We want a small single-axis piezo nanopositioning stage for labs that focus lenses, shift interferometer mirrors and line up fibres. Their screw-driven stages are too coarse for the last few microns. It needs 30 µm of travel with position feedback. Most users will carry a 100 g lens and want a full-range move finished in 5 ms; a few will carry 800 g lying flat, or 400 g with the travel vertical. It runs day and night in dry room air, from -10 to 70 °C, and nobody will grease the guide.

Keep it within 80 mm along the travel, 55 mm wide and 14 mm high and under 130 g, all without the loose cables. It bolts down from above onto flat bases with four M4 cap screws on 54 x 40 mm, the 54 along the travel. Loads come with four M3 screws on a 22 mm square. Our controller gives 0 to 120 V on a two-pin, size 00 push-pull plug. A four-pin one feeds 5 V to the sensor and reads back a few millivolts. Nobody should find more than 60 V on the drive plug 5 s after unplugging, and a tug on a cable mustn't reach the works.

We'd make about 300 a year and need a works cost under €900. We're a small precision machine shop with no money for moulds or dies, and one fitter builds and calibrates these at a bench. He must be able to change a failed actuator himself.

**Design reasoning**

## What 30 µm and 5 ms ask for

The load is light: 800 g is 8 N. What matters is stiffness, freedom from friction, and a ceramic that is never pulled. A smooth 30 µm move in 5 ms peaks at 2π × 30 µm / (5 ms)² = 7.5 m/s², only 1 N on a lens and platform of 135 g together. To settle in that time, though, the stage needs a resonance several times 200 Hz.

Heat is the harder case. Between -10 and 70 °C an aluminium frame outgrows a piezo stack by tens of microns, more than the stroke, and the guide and preload must live with that.

## Direct push, with the actuator inside the platform

A 3:1 lever would need only a 12 mm stack. That stack is three times as stiff as a 36 mm one, but the lever divides its stiffness by nine, so the platform would feel 8.3 N/µm instead of 25, before the lever's own hinges give. It also needs more cutting. I push directly.

Stack and caps take 42 mm. Placed end to end with a 28 mm platform for the load screws, about 12 mm of preload parts and a 4 mm end wall, they reach 86 mm, over the 80 allowed. So the actuator lies in a pocket under the platform, between the load screws. It stands on the front of the frame and pushes the platform to the rear. The body comes to 64 x 50 x 12 mm.

The stack is 5 x 5 x 36 mm, rated 38 µm free at 120 V and 25 N/µm. At the same strain a 27 mm stack would give 28.5 µm free, which is too little.

## A guide with nothing to grease

Roller slides bring friction and lubricant. Bolted-on leaf springs can creep in their joints. I cut frame, leaves and platform from one block, with two leaves in series at each corner, folded around a small free block.

Each leaf is 0.65 mm thick, 7.3 mm long and 10.5 mm high. One leaf gives E·b·t³/L³ = 0.53 N/µm, so four corners of two in series give 1.06 N/µm; give at the roots should bring that to about 0.85. Stress is 1.3 MPa per µm of platform travel by the beam formula, and I allow 1.5 at the slit ends. Single leaves of the same length would see twice that, about 200 MPa in the hot case below, and would take almost twice as much off the preload there.

Aluminium also settles the mass. The body holds about 28 cm³: 78 g in 7075, but some 225 g in a low-expansion iron-nickel alloy, which costs more too. The price is thermal drift.

## Keeping the ceramic in compression

I want 200 N on the stack, which is 8 MPa. Bending the leaves to supply it would take 200 / 0.85 = 235 µm and 350 MPa, so springs must do it. Nine disc springs in series sit on the stack's axis between frame and platform, each pressed from 0.6 to 0.46 mm. At 0.14 N/µm, a setting error of 0.05 mm changes the force by only 7 N.

The preload moves the platform about 17 µm forward, and the stroke carries it back through the straight position. The stack then sees about 183 N at 0 V and 218 N at 120 V. With 1 µm/K of differential growth and 1 N/µm of guide and springs, the extremes are 133 N at 70 °C and 248 N at -10 °C. Leaf stress peaks hot, at 0 V: (17 + 50) × 1.5 = 100 MPa.

An M9 x 0.75 preload screw in the frame holds the discs. Its 4 mm pin guides them and stops 0.14 mm short of the thrust washer. A platform pushed back by hand meets it at (140 - 17) × 1.5 = 185 MPa in the leaves, a rare load rather than a working one.

## Seating the stack without bending it

A flat screw tip would, at the least tilt, load one edge of the ceramic. An M3 x 0.35 seating screw in the platform ends in an R20 dome that bears dry on the flat rear cap. The contact reaches about 1.1 GPa, so the screw is aged 17-4PH and the caps are hardened 420. The caps' flanges centre the stack sideways within 0.1 mm.

Both screws turn from the rear. The preload screw is drilled through at 2 mm, which passes the seating screw's 1.5 mm key.

## Position, wires and cables

A capacitive sensor would read the platform itself, but it needs its own electronics, and the cost aim rules that out. Four 350 ohm foil gauges on the stack, one along and one across on each free face, form a full bridge. They give about 1 mV/V, or 5 mV from the controller's supply.

An FR4 terminal board on the rear face joins the bridge and carries the solder joints. A 1 megohm bleeder across the 3.1 µF stack halves 120 V in 3.1 × ln 2 = 2.1 s. Gauge and drive leads run in separate ways under the platform, each to its own hole in the rear wall.

Each cable has a 3 mm crimped collar behind a 2.1 mm groove in the cable cover, so a pull ends in the cover.

## Making 300 a year without moulds

The body is milled from stress-relieved plate, lapped on its base and slit by wire. That asks for round pocket corners, slits right through, and one start hole for each of the four slits. It stays bare, since a thick oxide would hurt the leaves in fatigue.

The cable cover is milled from 6061 bar. The end caps are milled, hardened and ground on both bearing faces. Both screws are turned, with the working tip and thread in one chucking. The bottom cover is laser-cut 0.5 mm stainless sheet, recessed with its screw heads so that only the frame touches the base.

The terminal board is etched and routed, and its wires are soldered on by hand. Stack, gauges, discs, washers, cables, plugs, collars, sleeves, earth tag and small screws are bought.

## Building and changing the actuator

The fitter bonds caps and gauges to the stack on the bench, then lays this actuator in the body with a film of epoxy under the front cap. He advances the seating screw to first touch on an indicator and locks it. Washer, discs and preload screw follow from the rear; he runs the pin to contact and backs it off 67°, which is 0.14 mm.

Wire sleeves, board and earth tag come next, then the cables with their collars, the two covers, and calibration. The actuator is glued only at its front cap, to the solid frame. Once both screws are backed off, that joint is warmed off and the leads are freed, it comes out through the underside.

## Check against the brief

- **Travel, 30 µm:** met by calculation with a stack at its rating. 38 × 25 / 26 = 36.5 µm, and I expect 35 after the frame's give, or 32 with a stack 10% under its rating. That is too close for an estimate: the give must be worked out, and the stroke measured at -10 °C, before release.
- **100 g in 5 ms:** to be tested. The first resonance is estimated at 1.1 kHz, a sideways sway. The controller must give 2 × 3.1 µF × 120 V / 5 ms = 0.15 A at the peak, which is to be confirmed.
- **800 g flat, 400 g vertical:** met. Sag is an estimated 0.7 µm, and 4 N is small beside the 133 N minimum preload.
- **-10 to 70 °C:** met for preload, 133 N at least, and leaf stress, 100 MPa against a yield of about 500.
- **Day and night:** leaves at 100 MPa at most in normal use, of which the stroke swings ±23, against a fatigue strength of about 160 for smooth 7075-T6; wire-cut leaves and stack life to be tested.
- **No greasing:** met. The discs get one film at assembly.
- **Size:** met, 70.5 x 50 x 12.2 mm.
- **Mass:** met, about 110 g without the loose cables.
- **Mounting, load screws, plugs:** met, with 4.5 mm holes on 54 x 40 mm, M3 on 22 mm, and two and four pins in size 00. The buyer has yet to confirm keys A and G.
- **60 V after 5 s:** met at the stack's rated 3.1 µF, 2.1 s; to be tested hot, where the capacitance rises. Above 5 / ln 2 = 7.2 µF the bleeder must be smaller.
- **Cable tug:** to be tested.
- **Actuator change:** met, but ten leads must be unsoldered, the front cap warmed off the frame and the stage recalibrated.
- **No moulds or dies:** met.
- **€900:** not costed. The one-piece guide, direct push and foil gauges serve it, but bought parts and shop and bench hours must be added up before release.

Four weak spots stay open. The rest position drifts about 1 µm/K. The gauges read the stack, so they miss that drift and any give at the contacts; unless the buyer agrees to that, a sensor must read the platform. Heavy loads sway slowly, at an estimated 160 Hz with 1 kg, and need gentler moves, whose time we must ask him. The platform must be held while the load is tightened, and the instructions must say so.

design.py (build123d, millimetres) builds the pieces and their assembly, and ends with product, the parts list, where each made piece names the folder of its shop programs. Its other words: bodies: what moves as one, the first standing still; joins: how the copies of a body hold; joints: a tree, each at 0 in the pose drawn; flexible: thin and springy; springs: their two ends; order: each copy with the way it comes from, and how far; show: about six seconds of the product at work; stands: false if it is held, hung or bolted down; mounted: what a wall, door or bench holds; flexes: a piece that bends as the hinge; carries: the load of its use; yearly: how many are made in a year; spec: the ratings, loads, sizes and flows of such a product; harnesses: wires and cables with their ends, holds and runs, cut to length; tolerances: datums, sizes and fits that matter, by piece.

FILE: design.py
"""Single-axis piezo nanopositioning stage: 30 um of travel along x at 0 to 120 V."""
from math import sqrt

from build123d import *


# Body
LENGTH, WIDTH, HEIGHT = 64, 50, 12
EDGE = 0.25
PAD, PAD_TOP, PAD_EDGE = (39.2, 29.4), 12.2, 0.15  # the load stands clear of the frame
MOUNT_PITCH, MOUNT_D, MOUNT_BORE = (54, 40), 4.5, 8  # ISO 4762 M4
MOUNT_BORE_DEPTH = 4.5
LOAD_PITCH, LOAD_SINK = 22, 4
LOAD_THREAD = 6
TAP_DRILL = {2: 1.6, 3: 2.5}  # ISO 261: M2, M3
RUN_OUT = 1.6  # drilled beyond a blind thread
REAR = -LENGTH / 2

# Four folded flexures, leaves 0.65 thick: 0.85 N/um in all, and 1.5 MPa a um at the ends of the slits.
# First resonance: about 3 kHz bare, 1.1 kHz with 100 g and 160 Hz with 1 kg; under load it is a sideways sway.
TRAVEL = 0.03
SLIT, SLIT_PITCH, START_D, START_SINK = 0.35, 1, 1.6, 1.8
FLEXURE_X, SIDE_Y = 21.5, 15.6
FOLD_Y, LEAF_FROM, LEAF_TO = 5, 6.7, 14
START_HOLES = [(SLIT_PITCH - FLEXURE_X, 0), (0, SIDE_Y), (SLIT_PITCH + FLEXURE_X, 0), (0, -SIDE_Y)]

# Actuator: it stands on the front of the frame and pushes the platform to the rear, against the disc springs.
# It delivers 35 um, and 32 with a stack 10% under its rating
AXIS_Z, FOOT_X = 6.6, 28
STACK_SIDE, STACK_LENGTH = 5, 36
STACK_STROKE, STACK_RATE = 0.038, 25000  # free at 120 V; N/mm
CAP_W, CAP_H, CAP_T, FLANGE_T = 5.2, 7, 3, 1
CAP_PLAY = 0.1  # the caps' flanges centre the stack in its room within this, an eighth of its kern
FLANGE_W = 2 * (FOLD_Y - CAP_PLAY)
STACK_X = FOOT_X - CAP_T - STACK_LENGTH / 2
TIP_X = STACK_X - STACK_LENGTH / 2 - CAP_T

# Seating screw, M3 x 0.35 in the platform: its dome bears dry on the flat rear cap, at 1100 MPa, and leaves it free to shift and tilt.
# It is locked at first touch, read on an indicator; the preload then moves the platform 17 um forward,
# so that the leaves are straight near mid-travel and see 28 MPa at either end
SEATER_D, SEATER_PITCH, SEATER_DRILL, SEATER_LENGTH, SEATER_CHAMFER = 3, 0.35, 2.65, 5, 0.3
SEATER_KEY, SEATER_SOCKET, SEATER_PILOT, DOME_R, TIP_STANDS = 1.5, 1.8, 2.3, 20, 0.5
TIP_R = SEATER_D / 2 - SEATER_CHAMFER
DOME_RIM = (TIP_R, sqrt(DOME_R**2 - TIP_R**2) - DOME_R)

# Preload: nine DIN 2093 A 8 discs in series between frame and platform, each pressed from 0.6 to 0.46.
# At 0.14 N/um they put 200 N (8 MPa) on the stack's axis at mid-travel; 125 N is left on it at 80 C and 0 V
DISCS, DISC_D, DISC_BORE, DISC_T, DISC_FITTED = 9, 8, 4.2, 0.4, 0.46
SPRING_BORE, SPRING_SEAT_X, THRUST_WASHER = 8.3, -19.5, (DISC_D, 3, 0.5)
SPRING_X = SPRING_SEAT_X - THRUST_WASHER[2]
SHOULDER_X = SPRING_X - DISCS * DISC_FITTED

# Preload screw, M9 x 0.75 in the frame: run in until its pin meets the thrust washer, then backed off 0.14.
# The pin guides the discs, and stops a pushed platform at 190 MPa in the leaves; stroke and -20 C take 0.08 of the gap
LOADER_D, LOADER_PITCH, LOADER_LENGTH, LOADER_CHAMFER, LOADER_THREAD = 9, 0.75, 6, 0.6, 9.1
PIN_D, PIN_LENGTH, PIN_CHAMFER = 4, 4, 0.2
LOADER_KEY, LOADER_SOCKET, LOADER_PILOT, LOADER_BORE = 2.5, 3, 3.5, 2  # ISO 2936 key; drilled through for the seating screw's key
PILOT_OVER = 0.05  # a socket's drill, over its flats

# Bottom cover: two crossed rectangles, recessed with its screw heads
LID_ARMS, LID_R, LID_T, LID_PLAY, LID_SEAT = [(58, 33), (41, 44)], 2, 0.5, 0.35, 1.2
LID_SCREWS, LID_THREAD = (32, 38), 4.5
FLAT_HEAD, FLAT_SCREW_LENGTH, M2_CLEAR = (4, 0.5), 4, 2.4

# Rooms in the underside: x from, x to, y from, y to, corner radius, ceiling
RECESSES = [(-a / 2 - LID_PLAY, a / 2 + LID_PLAY, -b / 2 - LID_PLAY, b / 2 + LID_PLAY, LID_R + LID_PLAY, LID_SEAT) for a, b in LID_ARMS]
RELIEF = (-23.5, 23.5, -16.3, 16.3, 2.25, 1.5)  # platform and leaves clear the cover
STACK_ROOM = (TIP_X - TIP_STANDS, FOOT_X, -FOLD_Y, FOLD_Y, 2.25, AXIS_Z + CAP_H / 2 + CAP_PLAY)

# Rear face, as y and z: the gauge leads keep to -y and the drive pair to +y, each in its own way, well and hole
WIRE_HOLES, WIRE_HOLE, SLEEVE = [(-11, 3.2), (11, 6)], 2, (1.9, 1.5, 4.5)
SLEEVE_X = REAR - 0.5  # the sleeves stand out at both ends
WAY_W, WAY_TOP, WAY_X, WAY_R = 2, 3, -24.3, 3.5  # round-topped, and curved into the wells, so that the leads meet no corner
WAY_Y = FOLD_Y - WAY_W / 2
WELL_X, WELL_Y, WELL_R, WELL_OVER = (-28.5, -24), (5.5, 13), 1.75, 2
WELLS = [(*WELL_X, *sorted(s * y for y in WELL_Y), WELL_R, z + WELL_OVER) for s, (_, z) in zip((-1, 1), WIRE_HOLES)]
WIRE_WAYS = [[(TIP_X + CAP_T, s * WAY_Y), (WAY_X, s * WAY_Y), (sum(WELL_X) / 2, s * sum(WELL_Y) / 2)] for s in (-1, 1)]
EARTH_AT, WASHER = (-10.5, 8), (4.5, 2.2, 0.3)
TAG_D, TAG_W, TAG_T, TAG_BEND, TAG_EYE = 4.2, 2.2, 0.3, 2.5, 3.1
COVER_SCREWS, REAR_THREAD = [(y, HEIGHT / 2) for y in (-15, 15)], 4.8

# Cable cover
COVER_W, COVER_H, COVER_T = 38, 11, 6.5
HOLLOW_W, HOLLOW_R = 9.2, 2.25
COVER_BORE, COVER_BORE_DEPTH = 4.3, 2.5  # ISO 4762 M2
CABLE_D, BOOT_D, BOOT_LENGTH = 1.8, 2.4, 9
GROOVE_W, GROOVE_DEPTH, GROOVE_PITCH = 2.1, 2.7, 6  # squeezes each cable in its sleeve by 0.3
COLLAR_D, COLLAR_LENGTH = 3, 3  # crimped over each cable's turned-back screen; it can't enter the groove, and so takes a pull
NEST, NEST_R, NEST_END = 3.2, 1.1, 14  # the collar's seat, as wide as deep
HOLLOW_STEPS = [(26, NEST), (24, 5)]  # length and depth: the deep part ends short of the counterbores
COLLAR_Y = NEST_END - NEST_R + sqrt(NEST_R**2 - (NEST_R - (NEST - COLLAR_D) / 2) ** 2) - COLLAR_LENGTH

# Terminal board, on the rear face: R1 to R4 are the gauges, C1 the stack, J1 the sensor cable, J2 the drive cable
BOARD, BOARD_R, BOARD_T = (16, 8.4), 1, 0.8
BOARD_SEAT, BOARD_PLAY = 0.4, 0.2  # let in, so that the cables pass straight over it
BOARD_ROOM = (BOARD[0] + 2 * BOARD_PLAY, BOARD[1] + 2 * BOARD_PLAY, BOARD_R + BOARD_PLAY)
KEY_HOLE, KEY_AT = 3.3, (0, HEIGHT / 2 - AXIS_Z)  # both screws are turned through it
BRIDGE_ROWS = {"EXC+": 3.2, "SIG+": 1.9, "SIG-": 0.6, "EXC-": -0.7}
ARMS = {"R1": (-5, "EXC+", "SIG-"), "R2": (-6.7, "SIG-", "EXC-"), "R3": (-6.7, "EXC+", "SIG+"), "R4": (-5, "SIG+", "EXC-")}
BOARD_PADS = {  # the column, and each pin's net and row
    **{ref: (u, {net: BRIDGE_ROWS[net] for net in nets}) for ref, (u, *nets) in ARMS.items()},
    "J1": (-3.3, BRIDGE_ROWS),
    "J2": (2.9, {"PZT+": -1.2, "PZT-": -3.2}),
    "C1": (2.9, {"PZT+": -0.1, "PZT-": 1.9}),
}
BLEEDER_AT = (5.2, 0.3)  # 1 Mohm: takes an unplugged stack under 60 V within 3 s

# Gauges, as x on the stack, face and grid angle: one along and one across on each free face, 1 mV/V over the travel.
# They read the stack, so the body's growth, which moves the rest place by 1 um/K, uses up none of the stroke
GAUGE = (3, 2.5, 0.1)
GAUGES = {"R1": (2.5, 1, 0), "R2": (6.5, 1, 90), "R3": (6.5, -1, 90), "R4": (2.5, -1, 0)}

UP = (Align.CENTER, Align.CENTER, Align.MIN)
DOWN = (Align.CENTER, Align.CENTER, Align.MAX)


def slits():
    """The four slits that free the platform, each as its straight runs."""
    ends, sides = [], []
    for x in (-FLEXURE_X, FLEXURE_X):
        front, back = x + SLIT_PITCH, x - SLIT_PITCH
        ends.append([((front, -LEAF_TO), (front, LEAF_TO))]
                    + [((front, s * FOLD_Y), (back, s * FOLD_Y)) for s in (-1, 1)]
                    + [((back, s * FOLD_Y), (back, s * LEAF_TO)) for s in (-1, 1)])
    for s in (-1, 1):
        sides.append([((-FLEXURE_X, s * SIDE_Y), (FLEXURE_X, s * SIDE_Y))]
                     + [((x, s * SIDE_Y), (x, s * LEAF_FROM)) for x in (-FLEXURE_X, FLEXURE_X)])
    return ends + sides


def make_body():
    with BuildPart() as body:
        Box(LENGTH, WIDTH, HEIGHT, align=UP)
        chamfer(body.edges().filter_by(Axis.Z), EDGE)
        chamfer(body.edges().filter_by(Plane.XY), EDGE)
        Box(*PAD, PAD_TOP, align=UP)
        chamfer(body.edges().group_by(Axis.Z)[-1], PAD_EDGE)
        with Locations((0, 0, HEIGHT)), GridLocations(*MOUNT_PITCH, 2, 2):
            CounterBoreHole(MOUNT_D / 2, MOUNT_BORE / 2, MOUNT_BORE_DEPTH)
        with Locations((0, 0, HEIGHT)), Locations(*START_HOLES):
            CounterSinkHole(START_D / 2, START_SINK / 2, HEIGHT, 90)
        with Locations((0, 0, PAD_TOP)), GridLocations(LOAD_PITCH, LOAD_PITCH, 2, 2):
            CounterSinkHole(3 / 2, LOAD_SINK / 2, LOAD_THREAD, 90)
            Hole(TAP_DRILL[3] / 2, LOAD_THREAD + RUN_OUT)
        for x0, x1, y0, y1, radius, ceiling in [*RECESSES, RELIEF, STACK_ROOM, *WELLS]:
            with BuildSketch(), Locations(((x0 + x1) / 2, (y0 + y1) / 2)):
                RectangleRounded(x1 - x0, y1 - y0, radius)
            extrude(amount=ceiling, mode=Mode.SUBTRACT)
        for way in WIRE_WAYS:
            with BuildLine() as course:
                FilletPolyline(*way, radius=WAY_R)
            with BuildSketch(Plane(way[0], x_dir=(0, 0, 1), z_dir=(1, 0, 0))):
                SlotOverall(2 * WAY_TOP, WAY_W)
            sweep(path=course.line, mode=Mode.SUBTRACT)
        with BuildSketch(Plane.YZ.offset(REAR)), Locations((0, HEIGHT / 2)):
            RectangleRounded(*BOARD_ROOM)
        extrude(amount=BOARD_SEAT, mode=Mode.SUBTRACT)
        with Locations((0, 0, LID_SEAT)), GridLocations(*LID_SCREWS, 2, 2):
            Hole(2 / 2, LID_THREAD)
            Hole(TAP_DRILL[2] / 2, LID_THREAD + RUN_OUT)
        with Locations(Plane.YZ.offset(REAR)):
            with Locations(*COVER_SCREWS, EARTH_AT):
                Hole(2 / 2, REAR_THREAD)
                Hole(TAP_DRILL[2] / 2, REAR_THREAD + RUN_OUT)
            with Locations(*WIRE_HOLES):
                Hole(WIRE_HOLE / 2, sum(WELL_X) / 2 - REAR)
            with Locations((0, AXIS_Z)):
                Hole(LOADER_D / 2, LOADER_THREAD)
                Hole(SPRING_BORE / 2, SPRING_SEAT_X - REAR)
                Hole(SEATER_D / 2, TIP_X - REAR)
        with BuildSketch():
            for start, end in sum(slits(), []):
                SlotCenterPoint((Vector(start) + Vector(end)) / 2, end, SLIT)
        extrude(amount=PAD_TOP, mode=Mode.SUBTRACT)
    return body.part


def make_cable_cover():
    with BuildPart() as cover:
        Box(COVER_W, COVER_H, COVER_T, align=DOWN)
        chamfer(cover.edges().filter_by(Axis.Z), EDGE)
        chamfer(cover.edges().group_by(Axis.Z)[0], EDGE)
        for length, depth in HOLLOW_STEPS:
            with BuildSketch():
                RectangleRounded(length, HOLLOW_W, HOLLOW_R)
            extrude(amount=-depth, mode=Mode.SUBTRACT)
        with Locations((COVER_W / 2, 0)), GridLocations(0, GROOVE_PITCH, 1, 2):
            Box(COVER_W, GROOVE_W, GROOVE_DEPTH, align=DOWN, mode=Mode.SUBTRACT)
        with BuildSketch(), Locations((NEST_END - NEST, 0)), GridLocations(0, GROOVE_PITCH, 1, 2):
            RectangleRounded(2 * NEST, NEST, NEST_R)
        extrude(amount=-NEST, mode=Mode.SUBTRACT)
        with Locations(Location((0, 0, -COVER_T), (180, 0, 0))), Locations(*[(y, 0) for y, _ in COVER_SCREWS]):
            CounterBoreHole(M2_CLEAR / 2, COVER_BORE / 2, COVER_BORE_DEPTH)
    return cover.part


def make_bottom_cover():
    with BuildPart() as lid:
        with BuildSketch() as outline:
            for arm in LID_ARMS:
                Rectangle(*arm)
            corners = outline.vertices().sort_by_distance((0, 0, 0))
            fillet(corners[4:], LID_R)
            fillet(outline.vertices().sort_by_distance((0, 0, 0))[:4], LID_T)
            with GridLocations(*LID_SCREWS, 2, 2):
                Circle(M2_CLEAR / 2, mode=Mode.SUBTRACT)
        extrude(amount=LID_T)
    return lid.part


def make_end_cap():
    with BuildPart() as cap:
        Box(FLANGE_W, CAP_H, FLANGE_T, align=UP)
        Box(CAP_W, CAP_H, CAP_T, align=UP)
    return cap.part


def make_seating_screw():
    with BuildPart() as screw:
        with BuildSketch(Plane.XZ):
            with BuildLine():
                RadiusArc((0, 0), DOME_RIM, DOME_R)
                Polyline(DOME_RIM, (SEATER_D / 2, DOME_RIM[1] - SEATER_CHAMFER), (SEATER_D / 2, SEATER_CHAMFER - SEATER_LENGTH),
                         (TIP_R, -SEATER_LENGTH), (0, -SEATER_LENGTH), (0, 0))
            make_face()
        revolve(axis=Axis.Z)
        with Locations((0, 0, -SEATER_LENGTH)):
            Hole((SEATER_KEY + PILOT_OVER) / 2, SEATER_PILOT)
        with BuildSketch(Plane.XY.offset(-SEATER_LENGTH)):
            RegularPolygon(SEATER_KEY / 2, 6, major_radius=False)
        extrude(amount=SEATER_SOCKET, mode=Mode.SUBTRACT)
    return screw.part


def make_preload_screw():
    with BuildPart() as screw:
        Cylinder(LOADER_D / 2, LOADER_LENGTH, align=DOWN)
        chamfer(screw.edges().filter_by(GeomType.CIRCLE), LOADER_CHAMFER)
        Cylinder(PIN_D / 2, PIN_LENGTH, align=UP)
        chamfer(screw.edges().group_by(Axis.Z)[-1], PIN_CHAMFER)
        Hole(LOADER_BORE / 2)
        with Locations((0, 0, -LOADER_LENGTH)):
            Hole((LOADER_KEY + PILOT_OVER) / 2, LOADER_PILOT)
        with BuildSketch(Plane.XY.offset(-LOADER_LENGTH)):
            RegularPolygon(LOADER_KEY / 2, 6, major_radius=False)
        extrude(amount=LOADER_SOCKET, mode=Mode.SUBTRACT)
    return screw.part


def make_terminal_board():
    with BuildPart() as board:
        with BuildSketch():
            RectangleRounded(*BOARD, BOARD_R)
            with Locations(KEY_AT):
                Circle(KEY_HOLE / 2, mode=Mode.SUBTRACT)
        extrude(amount=BOARD_T)
    return board.part


def make_disc_spring():
    # Drawn as it is pressed
    top = DISC_FITTED / 2
    with BuildPart() as disc:
        with BuildSketch(Plane.XZ):
            Polygon((DISC_D / 2, -top), (DISC_D / 2, DISC_T - top), (DISC_BORE / 2, top), (DISC_BORE / 2, top - DISC_T), align=None)
        revolve(axis=Axis.Z)
    return disc.part


def make_piezo_stack():
    # One block that grows all along, drawn as a fixed and a moving half
    with BuildPart() as stack:
        Box(STACK_SIDE, STACK_SIDE, STACK_LENGTH / 2, align=UP)
    return stack.part


def make_strain_gauge():
    with BuildPart() as gauge:
        Box(*GAUGE, align=UP)
    return gauge.part


def make_earth_tag():
    with BuildPart() as tag:
        with BuildSketch():
            Circle(TAG_D / 2)
            Rectangle(TAG_BEND, TAG_W, align=(Align.MIN, Align.CENTER))
            Circle(WASHER[1] / 2, mode=Mode.SUBTRACT)
        extrude(amount=TAG_T)
        with BuildSketch(Plane.YZ.offset(TAG_BEND)):
            Rectangle(TAG_W, TAG_EYE, align=(Align.CENTER, Align.MIN))
            with Locations((0, TAG_EYE)):
                Circle(TAG_W / 2)
                Circle(TAG_W / 4, mode=Mode.SUBTRACT)
        extrude(amount=TAG_T)
    return tag.part


def make_ring(outside, bore, length):
    with BuildPart() as ring:
        Cylinder(outside / 2, length, align=UP)
        Hole(bore / 2)
    return ring.part


def make_m2_screw(head_d, head_h, length, key, socket):
    with BuildPart() as screw:
        Cylinder(head_d / 2, head_h, align=UP)
        Cylinder(2 / 2, length, align=DOWN)
        with BuildSketch(Plane.XY.offset(head_h)):
            RegularPolygon(key / 2, 6, major_radius=False)
        extrude(amount=-socket, mode=Mode.SUBTRACT)
    return screw.part


def make_plug():
    # Pins and latch are left out
    with BuildPart() as plug:
        with BuildSketch():
            Polygon((0, 0), (28, 0), (28, 2.2), (20, 2.2), (20, 3.2), (8, 3.2), (8, 2.7), (5, 2.7), (0, 1.6), align=None)
        revolve(axis=Axis.X)
        with Locations(Plane.YZ.offset(28)):
            Hole(1.7, 3)
    return plug.part


def across(x, y, z):
    """A place whose z runs along the travel."""
    return Pos(x, y, z) * Plane.YZ.location


SIDES = [Pos(STACK_X, 0, AXIS_Z) * Rot(0, 0, angle) for angle in (0, 180)]
GAUGE_PLACES = {ref: Pos(STACK_X + x, 0, AXIS_Z + face * STACK_SIDE / 2) * Rot(90 - 90 * face, 0, angle) for ref, (x, face, angle) in GAUGES.items()}
BOARD_PLACE = across(REAR + BOARD_SEAT, 0, HEIGHT / 2) * Rot(180, 0, 0)
TAG_PLACE = across(REAR - WASHER[2], *EARTH_AT) * Rot(180, 0, 90)
PLUGS = {"J2": (-18, 35.4, 3.2), "J1": (-2, 29.2, 3.2)}  # the cables are 1.5 m long, and drawn short
GROOVE_X = REAR - GROOVE_DEPTH + BOOT_D / 2
GROOVE_Z = {"J2": (HEIGHT + GROOVE_PITCH) / 2, "J1": (HEIGHT - GROOVE_PITCH) / 2}
BELOW, ABOVE, BEHIND, NEAR = [0, 0, -1], [0, 0, 1], [-1, 0, 0], [0, -1, 0]

# Wiring: every tack is a dab of neutral-cure, low-outgassing silicone, on PTFE that is etched to take it
COLOURS = {"EXC+": "red", "SIG+": "green", "SIG-": "white", "EXC-": "black", "PZT+": "red", "PZT-": "black"}
DRIVE_AMPS, BRIDGE_AMPS = 0.1, 0.014  # full travel at 100 Hz; 5 V on 350 ohm
PAIR_D, PAIR_Y = 0.5, -1  # a gauge's two leads of 0.25, twisted, and where they leave it
LEAD_D, LEAD_X = 0.65, STACK_X + STACK_LENGTH / 3  # a lead of the stack, and where it leaves its electrode
TWIST_X, BUNDLE_D = 11, 1.3  # the stack's leads are twisted from here on
SIDE_TACK_Y = (STACK_SIDE + BUNDLE_D) / 2
# Tacks on the +y side, as place and heading; between them the leads hang clear of the platform, in a bow that takes up the travel
TACKS = {"stack": ((0, SIDE_TACK_Y, 5.2), (-1, 0.3, -0.5)), "frame": ((-23.2, 4.3, 2.3), (-1, 0.23, 0.05))}
BOW_LENGTH, GAUGE_WELL_LENGTH, STACK_WELL_LENGTH = 23.85, 11.5, 12.8
UNDER_LENGTH, SIDE_LENGTH, TAIL_LENGTH = 18, 11.3, 11  # the stack's leads: under it, along it, and from the wall to their pads
WAY_Z = (LID_SEAT + WAY_TOP) / 2
GRIP_Y, GRIP_LENGTH = COLLAR_Y + 0.5, 11  # a cable lies straight from its collar through its sleeve
CABLE_BEND = 10.5  # and then turns along the side of the body
EARTH_CORE, EARTH_OUT = 0.4, 0.8  # the earth leads run over the board's long edges, clear of the key hole
# A gauge's pair, free from the gauge to the first tack, and from the wall to its pads
PAIR_LENGTHS = {"R1": (12.5, 9), "R2": (16.4, 8), "R3": (16.3, 7.5), "R4": (12.5, 9.5)}
# The cables: name, amps, the plug's key, the side of the tag's eye, and the free lengths outside, inside and of the earth lead
CABLES = {"J2": ("Drive", DRIVE_AMPS, "A", ABOVE, 25, 7.15, 23), "J1": ("Sensor", BRIDGE_AMPS, "G", BELOW, 38.5, 13.5, 22)}
# Each wire is lap-soldered to a pad of its own, and rises from it this way; silicone covers the joints after the test
RISE = {"R1": [-5, -6, -1], "R2": [-6, -4, -3], "R3": [-6, -4, 0], "R4": [-5, -6, -2], "C1": [-7, 6, 1], "J2": [-2.5, 9, 1.8], "J1": [-2, 9, -2.5]}


def pads(ref):
    return {"board": "Terminal board-1", "ref": ref, "out": RISE[ref]}


def cores(ref, amps):
    return [[net, str(pin), str(pin), COLOURS[net], amps] for pin, net in enumerate(BOARD_PADS[ref][1], 1)]


def tacks(side):
    """Leads are tacked to the stack on the bench, then to the frame behind the slit, and potted in their sleeve in the wall."""
    y, z = WIRE_HOLES[side > 0]

    def tack(on, at, along):
        return {"by": "glue", "on": on, "at": [at[0], side * at[1], at[2]], "along": [along[0], side * along[1], along[2]]}

    return {"stack": {**tack("Piezo stack moving end-1", *TACKS["stack"]), "after": "Strain gauge-4"},
            "frame": tack("Body-1", *TACKS["frame"]),
            "wall": tack(f"Wire sleeve-{1 + (side > 0)}", (SLEEVE_X + SLEEVE[2] / 2, abs(y) + (SLEEVE[1] - BUNDLE_D) / 2, z), BEHIND)}


def crossing(side, well_length):
    """From the stack under the rear cap, along the way past the slit, and through the well."""
    way = [[x, side * WAY_Y, WAY_Z] for x in (TIP_X + 2 * CAP_T, -FLEXURE_X)]
    return ["stack", BOW_LENGTH, *way, "frame", well_length, [sum(WELL_X) / 2, *WIRE_HOLES[side > 0]], "wall"]


def gauge_leads():
    """Four twisted pairs, along the stack's 0 V side."""
    ends, runs, pairs = {}, [crossing(-1, GAUGE_WELL_LENGTH)], []
    for n, (ref, (x, face, _)) in enumerate(GAUGES.items(), 1):
        gauge, (first, last) = f"gauge {n}", PAIR_LENGTHS[ref]
        ends[gauge] = {"on": f"Strain gauge-{n}", "by": "lead", "out": NEAR, "row": BEHIND, "pitch": PAIR_D,
                       "at": [STACK_X + x, PAIR_Y, AXIS_Z + face * (STACK_SIDE / 2 + GAUGE[2] + PAIR_D / 2)]}
        ends[ref] = pads(ref)
        runs += [[gauge, first, "stack"], ["wall", last, [SLEEVE_X, *WIRE_HOLES[0]], ref]]
        pairs.append({"kind": "2xAWG38 thin-wall etched PTFE flex twisted pair", "d": PAIR_D, "from": gauge, "to": ref,
                      "cores": cores(ref, BRIDGE_AMPS / 2)})
    return {"name": "Gauge leads", "after": "Terminal board-1", "ends": ends, "holds": tacks(-1), "runs": runs, "cables": pairs}


def stack_leads():
    """The black lead passes under the stack to the red one's side, and the two go on twisted."""
    y, under = (STACK_SIDE + LEAD_D) / 2, AXIS_Z - STACK_SIDE / 2 - 2.5 * LEAD_D
    return {"name": "Stack leads", "after": "Terminal board-1",
            "ends": {"plus": {"on": "Piezo stack-1", "by": "lead", "at": [LEAD_X, y, AXIS_Z], "out": BEHIND},
                     "minus": {"on": "Piezo stack-1", "by": "lead", "at": [LEAD_X, -y, AXIS_Z], "out": BELOW},
                     "C1": pads("C1")},
            "holds": {"twist": {"by": "glue", "on": "Piezo stack-1", "at": [TWIST_X, SIDE_TACK_Y, AXIS_Z], "along": BEHIND, "after": "Strain gauge-4"}, **tacks(1)},
            "runs": [{"via": ["plus", LEAD_X - TWIST_X, "twist"], "dressed": True},
                     {"via": ["minus", UNDER_LENGTH, [LEAD_X, -y, under], [LEAD_X, y + LEAD_D, under], "twist"], "dressed": True},
                     {"via": ["twist", SIDE_LENGTH, *crossing(1, STACK_WELL_LENGTH)], "cover": "twisted"},
                     ["wall", TAIL_LENGTH, [SLEEVE_X, *WIRE_HOLES[1]], "C1"]],
            "wires": [[net, f"{end}.1", f"C1.{pin}", f"AWG32 etched PTFE flex {colour}", amps]
                      for end, (net, pin, _, colour, amps) in zip(("plus", "minus"), cores("C1", DRIVE_AMPS))]}


def cable(n, ref):
    """The screen is clamped to the plug's shell and crimped under the collar, whose lead earths the body at the tag."""
    name, amps, key, eye_side, outside, inside, earth = CABLES[ref]
    z, plug, collar, pins = GROOVE_Z[ref], f"{name} plug-1", f"Cable collar-{n}", len(BOARD_PADS[ref][1])
    eye = (TAG_PLACE * Pos(TAG_BEND + TAG_T / 2, 0, TAG_EYE)).position
    bend = [Vector(GROOVE_X + CABLE_BEND, GRIP_Y + GRIP_LENGTH, z) + Vector(0, CABLE_BEND).rotate(Axis.Z, angle) for angle in (0, 45) if ref == "J1"]
    return {"name": f"{name} cable", "after": plug,
            "ends": {"plug": {"on": plug, "drawn": plug, "by": f"push-pull {pins}", "at": PLUGS[ref], "out": BEHIND,
                              "amps": 2, "mm2": 0.09, "keyed": f"{pins} pins, key {key}"},
                     ref: pads(ref),
                     "screen": {"on": collar, "by": "solder", "at": [GROOVE_X - (COLLAR_D + EARTH_CORE) / 2, GRIP_Y, z], "out": NEAR},
                     "earth": {"on": "Earth tag-1", "by": "solder", "at": eye, "out": eye_side}},
            "holds": {"clamp": {"by": f"Cable sleeve-{n}", "at": [GROOVE_X, GRIP_Y + GRIP_LENGTH, z], "along": NEAR, "after": "Cable cover-1"},
                      "collar": {"by": collar, "at": [GROOVE_X, GRIP_Y, z], "along": NEAR}},
            "runs": [["plug", outside, *bend, "clamp", GRIP_LENGTH, "collar", inside, ref],
                     {"via": ["screen", earth, [eye.X, eye.Y, z + EARTH_OUT * eye_side[2]], "earth"], "dressed": True}],
            "cables": [{"kind": f"{pins}xAWG30 thin-wall PTFE screened twisted-pair cable, grey, 250 V, screen from plug shell to collar, 1500 long (drawn short)",
                        "d": CABLE_D, "from": "plug", "to": ref, "cores": cores(ref, amps)}],
            "wires": [["PE", "screen.1", "earth.1", "AWG28 PTFE green-yellow"]]}


if __name__ == "__main__":
    cap, disc, gauge = make_end_cap(), make_disc_spring(), make_strain_gauge()
    flat_screw = make_m2_screw(*FLAT_HEAD, FLAT_SCREW_LENGTH, 1.1, 0.7)  # its six lobes are drawn as a hexagon
    earth_screw, cap_screw = [make_m2_screw(3.8, 2, length, 1.5, 1.1) for length in (4, 8)]
    inward = Rot(0, -90, 0)
    assembly = Compound(children=[
        Location() * make_body(),  # Body-1
        across(REAR, 0, HEIGHT / 2) * make_cable_cover(),  # Cable cover-1
        Pos(0, 0, LID_SEAT - LID_T) * make_bottom_cover(),  # Bottom cover-1
        SIDES[0] * across(0, 0, 0) * make_piezo_stack(),  # Piezo stack-1
        SIDES[1] * across(0, 0, 0) * make_piezo_stack(),  # Piezo stack moving end-1
        *[side * across(STACK_LENGTH / 2, 0, 0) * cap for side in SIDES],  # End cap
        *[place * gauge for place in GAUGE_PLACES.values()],  # Strain gauge
        across(TIP_X, 0, AXIS_Z) * make_seating_screw(),  # Seating screw-1
        across(SPRING_X, 0, AXIS_Z) * make_ring(*THRUST_WASHER),  # Thrust washer-1
        *[Location((SPRING_X - (n + 0.5) * DISC_FITTED, 0, AXIS_Z), (0, 180 * n - 90, 0)) * disc for n in range(DISCS)],  # Disc spring
        across(SHOULDER_X, 0, AXIS_Z) * make_preload_screw(),  # Preload screw-1
        BOARD_PLACE * make_terminal_board(),  # Terminal board-1
        *[across(SLEEVE_X, *at) * make_ring(*SLEEVE) for at in WIRE_HOLES],  # Wire sleeve
        across(REAR - WASHER[2], *EARTH_AT) * make_ring(*WASHER),  # Toothed washer-1
        TAG_PLACE * make_earth_tag(),  # Earth tag-1
        TAG_PLACE * Pos(0, 0, TAG_T) * earth_screw,  # Earth screw-1
        *[at * Location((0, 0, LID_SEAT - LID_T), (180, 0, 0)) * flat_screw for at in GridLocations(*LID_SCREWS, 2, 2)],  # Bottom screw
        *[Pos(REAR - COVER_T + COVER_BORE_DEPTH, *at) * inward * cap_screw for at in COVER_SCREWS],  # Cover screw
        *[Location((GROOVE_X, NEST_END, z), (-90, 0, 0)) * make_ring(BOOT_D, CABLE_D, BOOT_LENGTH) for z in GROOVE_Z.values()],  # Cable sleeve
        *[Location((GROOVE_X, COLLAR_Y, z), (-90, 0, 0)) * make_ring(COLLAR_D, CABLE_D, COLLAR_LENGTH) for z in GROOVE_Z.values()],  # Cable collar
        Pos(PLUGS["J2"]) * make_plug(),  # Drive plug-1
        Pos(PLUGS["J1"]) * make_plug(),  # Sensor plug-1
    ])


def copies(name, count):
    return [f"{name}-{n + 1}" for n in range(count)]


FLAT_SCREW = {"bought": "ultra-low head screw M2x4, hexalobular T4, A2", "material": "stainless steel 304", "finish": "stainless steel", "grams": 0.13,
              "threads": [{"male": True, "d": 2, "pitch": 0.4, "from": [0, 0, 0], "to": [0, 0, -FLAT_SCREW_LENGTH]}]}
STACK = {"bought": "multilayer piezo stack actuator 5 x 5 x 36 with insulating ends and two leads, 38 um at 120 V, 950 N, 3.1 uF, 0.3 W",
         "material": "ceramic PZT", "finish": "dark green paint", "grams": 3.5}

product = {
    "name": "Single-axis piezo nanopositioning stage",
    "yearly": 300,
    "pieces": {
        "Body": {"folder": "body", "material": "aluminium 7075-T6", "finish": "aluminium",
                 "threads": [{"male": False, "d": SEATER_D, "pitch": SEATER_PITCH, "from": [SPRING_SEAT_X, 0, AXIS_Z], "to": [STACK_ROOM[0], 0, AXIS_Z]},
                             {"male": False, "d": LOADER_D, "pitch": LOADER_PITCH, "from": [REAR + BOARD_SEAT, 0, AXIS_Z], "to": [REAR + LOADER_THREAD, 0, AXIS_Z]}]},
        "Cable cover": {"folder": "cable_cover", "material": "aluminium 6061-T6", "finish": "aluminium"},
        "Bottom cover": {"folder": "bottom_cover", "material": "stainless steel 304", "finish": "stainless steel"},
        "End cap": {"folder": "end_cap", "material": "stainless steel 420", "finish": "stainless steel"},
        "Preload screw": {"folder": "preload_screw", "material": "stainless steel 17-4PH", "finish": "stainless steel",
                          "threads": [{"male": True, "d": LOADER_D, "pitch": LOADER_PITCH, "from": [0, 0, 0], "to": [0, 0, -LOADER_LENGTH]}]},
        "Seating screw": {"folder": "seating_screw", "material": "stainless steel 17-4PH", "finish": "stainless steel",
                          "threads": [{"male": True, "d": SEATER_D, "pitch": SEATER_PITCH, "from": [0, 0, 0], "to": [0, 0, -SEATER_LENGTH]}]},
        "Terminal board": {"folder": "terminal_board", "material": "FR4", "finish": "green plastic"},
        "Piezo stack": STACK,
        "Piezo stack moving end": STACK,
        "Strain gauge": {"bought": "foil strain gauge 350 ohm, 3 x 2.5, with two leads", "material": "polyimide", "finish": "orange plastic", "grams": 0.002},
        "Disc spring": {"bought": "disc spring DIN 2093 A, 8 x 4.2 x 0.4, 210 N", "material": "spring steel 51CrV4", "finish": "phosphated, dark grey",
                        "grams": 0.11, "flexible": True},
        "Thrust washer": {"bought": "hardened and ground washer 3 x 8 x 0.5", "material": "stainless steel 420", "finish": "stainless steel", "grams": 0.17},
        "Cable collar": {"bought": "strain-relief crimp collar 3 x 3 for 1.8 cable", "material": "brass, tinned", "finish": "tinned", "grams": 0.11},
        "Earth tag": {"bought": "solder tag M2, tail bent up 90 deg", "material": "brass, tinned", "finish": "tinned", "grams": 0.06},
        # The washer is drawn flat, without its teeth
        "Toothed washer": {"bought": "toothed lock washer DIN 6798 A M2", "material": "stainless steel 304", "finish": "stainless steel", "grams": 0.03},
        "Wire sleeve": {"bought": "polyimide insulating sleeve 1.9 x 1.5", "material": "polyimide", "finish": "orange plastic", "grams": 0.01},
        "Cable sleeve": {"bought": "silicone bend-relief sleeve 2.4 x 1.8", "material": "silicone", "finish": "black rubber", "grams": 0.03},
        "Earth screw": {"bought": "ISO4762 M2x4", "finish": "stainless steel"},
        "Bottom screw": FLAT_SCREW,
        "Cover screw": {"bought": "ISO4762 M2x8", "finish": "stainless steel"},
        "Drive plug": {"bought": "push-pull cable plug size 00, 2 pins, 250 V, key A, solder cups, collet for 1.8 screened cable", "material": "brass", "finish": "chrome", "grams": 3},
        "Sensor plug": {"bought": "push-pull cable plug size 00, 4 pins, key G, solder cups, collet for 1.8 screened cable", "material": "brass", "finish": "chrome", "grams": 3},
    },
    "bodies": {"frame": ["Body-1"], "platform": ["Seating screw-1", "Thrust washer-1", "End cap-2", "Piezo stack moving end-1"]},
    "joins": [
        *[[copy, "Piezo stack-1", "glue"] for copy in copies("Strain gauge", 4) + ["End cap-1"]],
        ["End cap-2", "Piezo stack moving end-1", "glue"],
        ["End cap-1", "Body-1", "glue"],  # a film that beds the foot on the frame, cured before the preload goes on
        *[[copy, "Body-1", "glue"] for copy in ("Seating screw-1", "Preload screw-1")],  # low-strength thread lock
        *[[copy, "Body-1", "glue"] for copy in copies("Wire sleeve", 2) + ["Terminal board-1"]],
    ],
    # Nothing slides: the leaves bend, the voltage holds the place and ends the range, and the pin is met only at 0.14
    "joints": [{"name": "travel", "type": "slide", "on": "frame", "moves": "platform", "at": [TIP_X, 0, AXIS_Z], "axis": BEHIND,
                "range": [0, TRAVEL], "flexes": "Body-1"}],
    "springs": [{"copy": "Disc spring-1", "from": ["frame", [SPRING_X - DISC_FITTED, 0, AXIS_Z]], "to": ["platform", [SPRING_X, 0, AXIS_Z]]}],
    "harnesses": [gauge_leads(), stack_leads(), *[cable(n, ref) for n, ref in enumerate(CABLES, 1)]],
    "order": [
        {"put": ["Body-1"]},
        {"group": "actuator", "steps": [
            {"put": ["End cap-1"]},
            *[{"put": put, "from": BEHIND, "travel": 10} for put in (["Piezo stack-1", "Piezo stack moving end-1"], ["End cap-2"])],
            *[{"put": [copy], "from": [0, 0, face], "travel": 5} for copy, (_, face, _) in zip(copies("Strain gauge", 4), GAUGES.values())]]},
        {"put": ["@actuator"], "from": BELOW, "travel": 15},
        *[{"put": [copy], "from": BEHIND, "travel": 20} for copy in ("Seating screw-1", "Thrust washer-1", *copies("Disc spring", DISCS), "Preload screw-1")],
        {"put": copies("Wire sleeve", 2), "from": BEHIND, "travel": 10},
        *[{"put": [copy], "from": BEHIND, "travel": 10} for copy in ("Terminal board-1", "Toothed washer-1", "Earth tag-1", "Earth screw-1")],
        {"put": copies("Cable sleeve", 2) + copies("Cable collar", 2), "from": BEHIND, "travel": 10},
        {"put": ["Drive plug-1", "Sensor plug-1"], "from": [0, 1, 0], "travel": 15},
        {"put": ["Cable cover-1"], "from": BEHIND, "travel": 15},
        {"put": copies("Cover screw", 2), "from": BEHIND, "travel": 15},
        {"put": ["Bottom cover-1"], "from": BELOW, "travel": 10},
        {"put": copies("Bottom screw", 4), "from": BELOW, "travel": 10},
    ],
    "show": [{"move": {"travel": to}, "seconds": 1.5} for to in (TRAVEL, 0) * 2],
    "carries": [{"on": ["Body-1"], "newtons": 10}],
    "tolerances": {"Body": {"general": "ISO 2768-fH", "datums": [[0, WIDTH / 2 - 1, 0], [0, -WIDTH / 2, AXIS_Z], [REAR, WIDTH / 2 - 3, AXIS_Z]],
                            "features": [{"at": [0, 0, PAD_TOP], "place": 0.02}]},
                   "End cap": {"general": "ISO 2768-fH", "features": [{"at": [s * FLANGE_W / 2, 0, FLANGE_T / 2], "place": 0.03} for s in (-1, 1)]},
                   "Preload screw": {"general": "ISO 2768-fH"},
                   "Cable cover": {"general": "ISO 2768-fH"}},
    "stands": False,
    "mounted": ["Body-1"],
    "spec": {"size": [LENGTH + COVER_T, None, PAD_TOP], "grams": 110, "volts": 120, "watts": 0.4, "range_c": [-20, 80], "celsius": [-20, 80],
             # The motor is the stack, rated by the force that it has left at full travel
             "work": [{"drive": "travel", "by": "motor", "out": "travel", "travel": TRAVEL, "newtons": 5, "rated": round(STACK_RATE * (STACK_STROKE - TRAVEL))}],
             "loads": [{"on": "Body-1", "newtons": 10, "way": BELOW, "at": [0, 0, PAD_TOP]}],
             "mates": [["Body-1", "M3"], ["Body-1", "holes 22"], ["Body-1", "holes 54 x 40"]]},
}
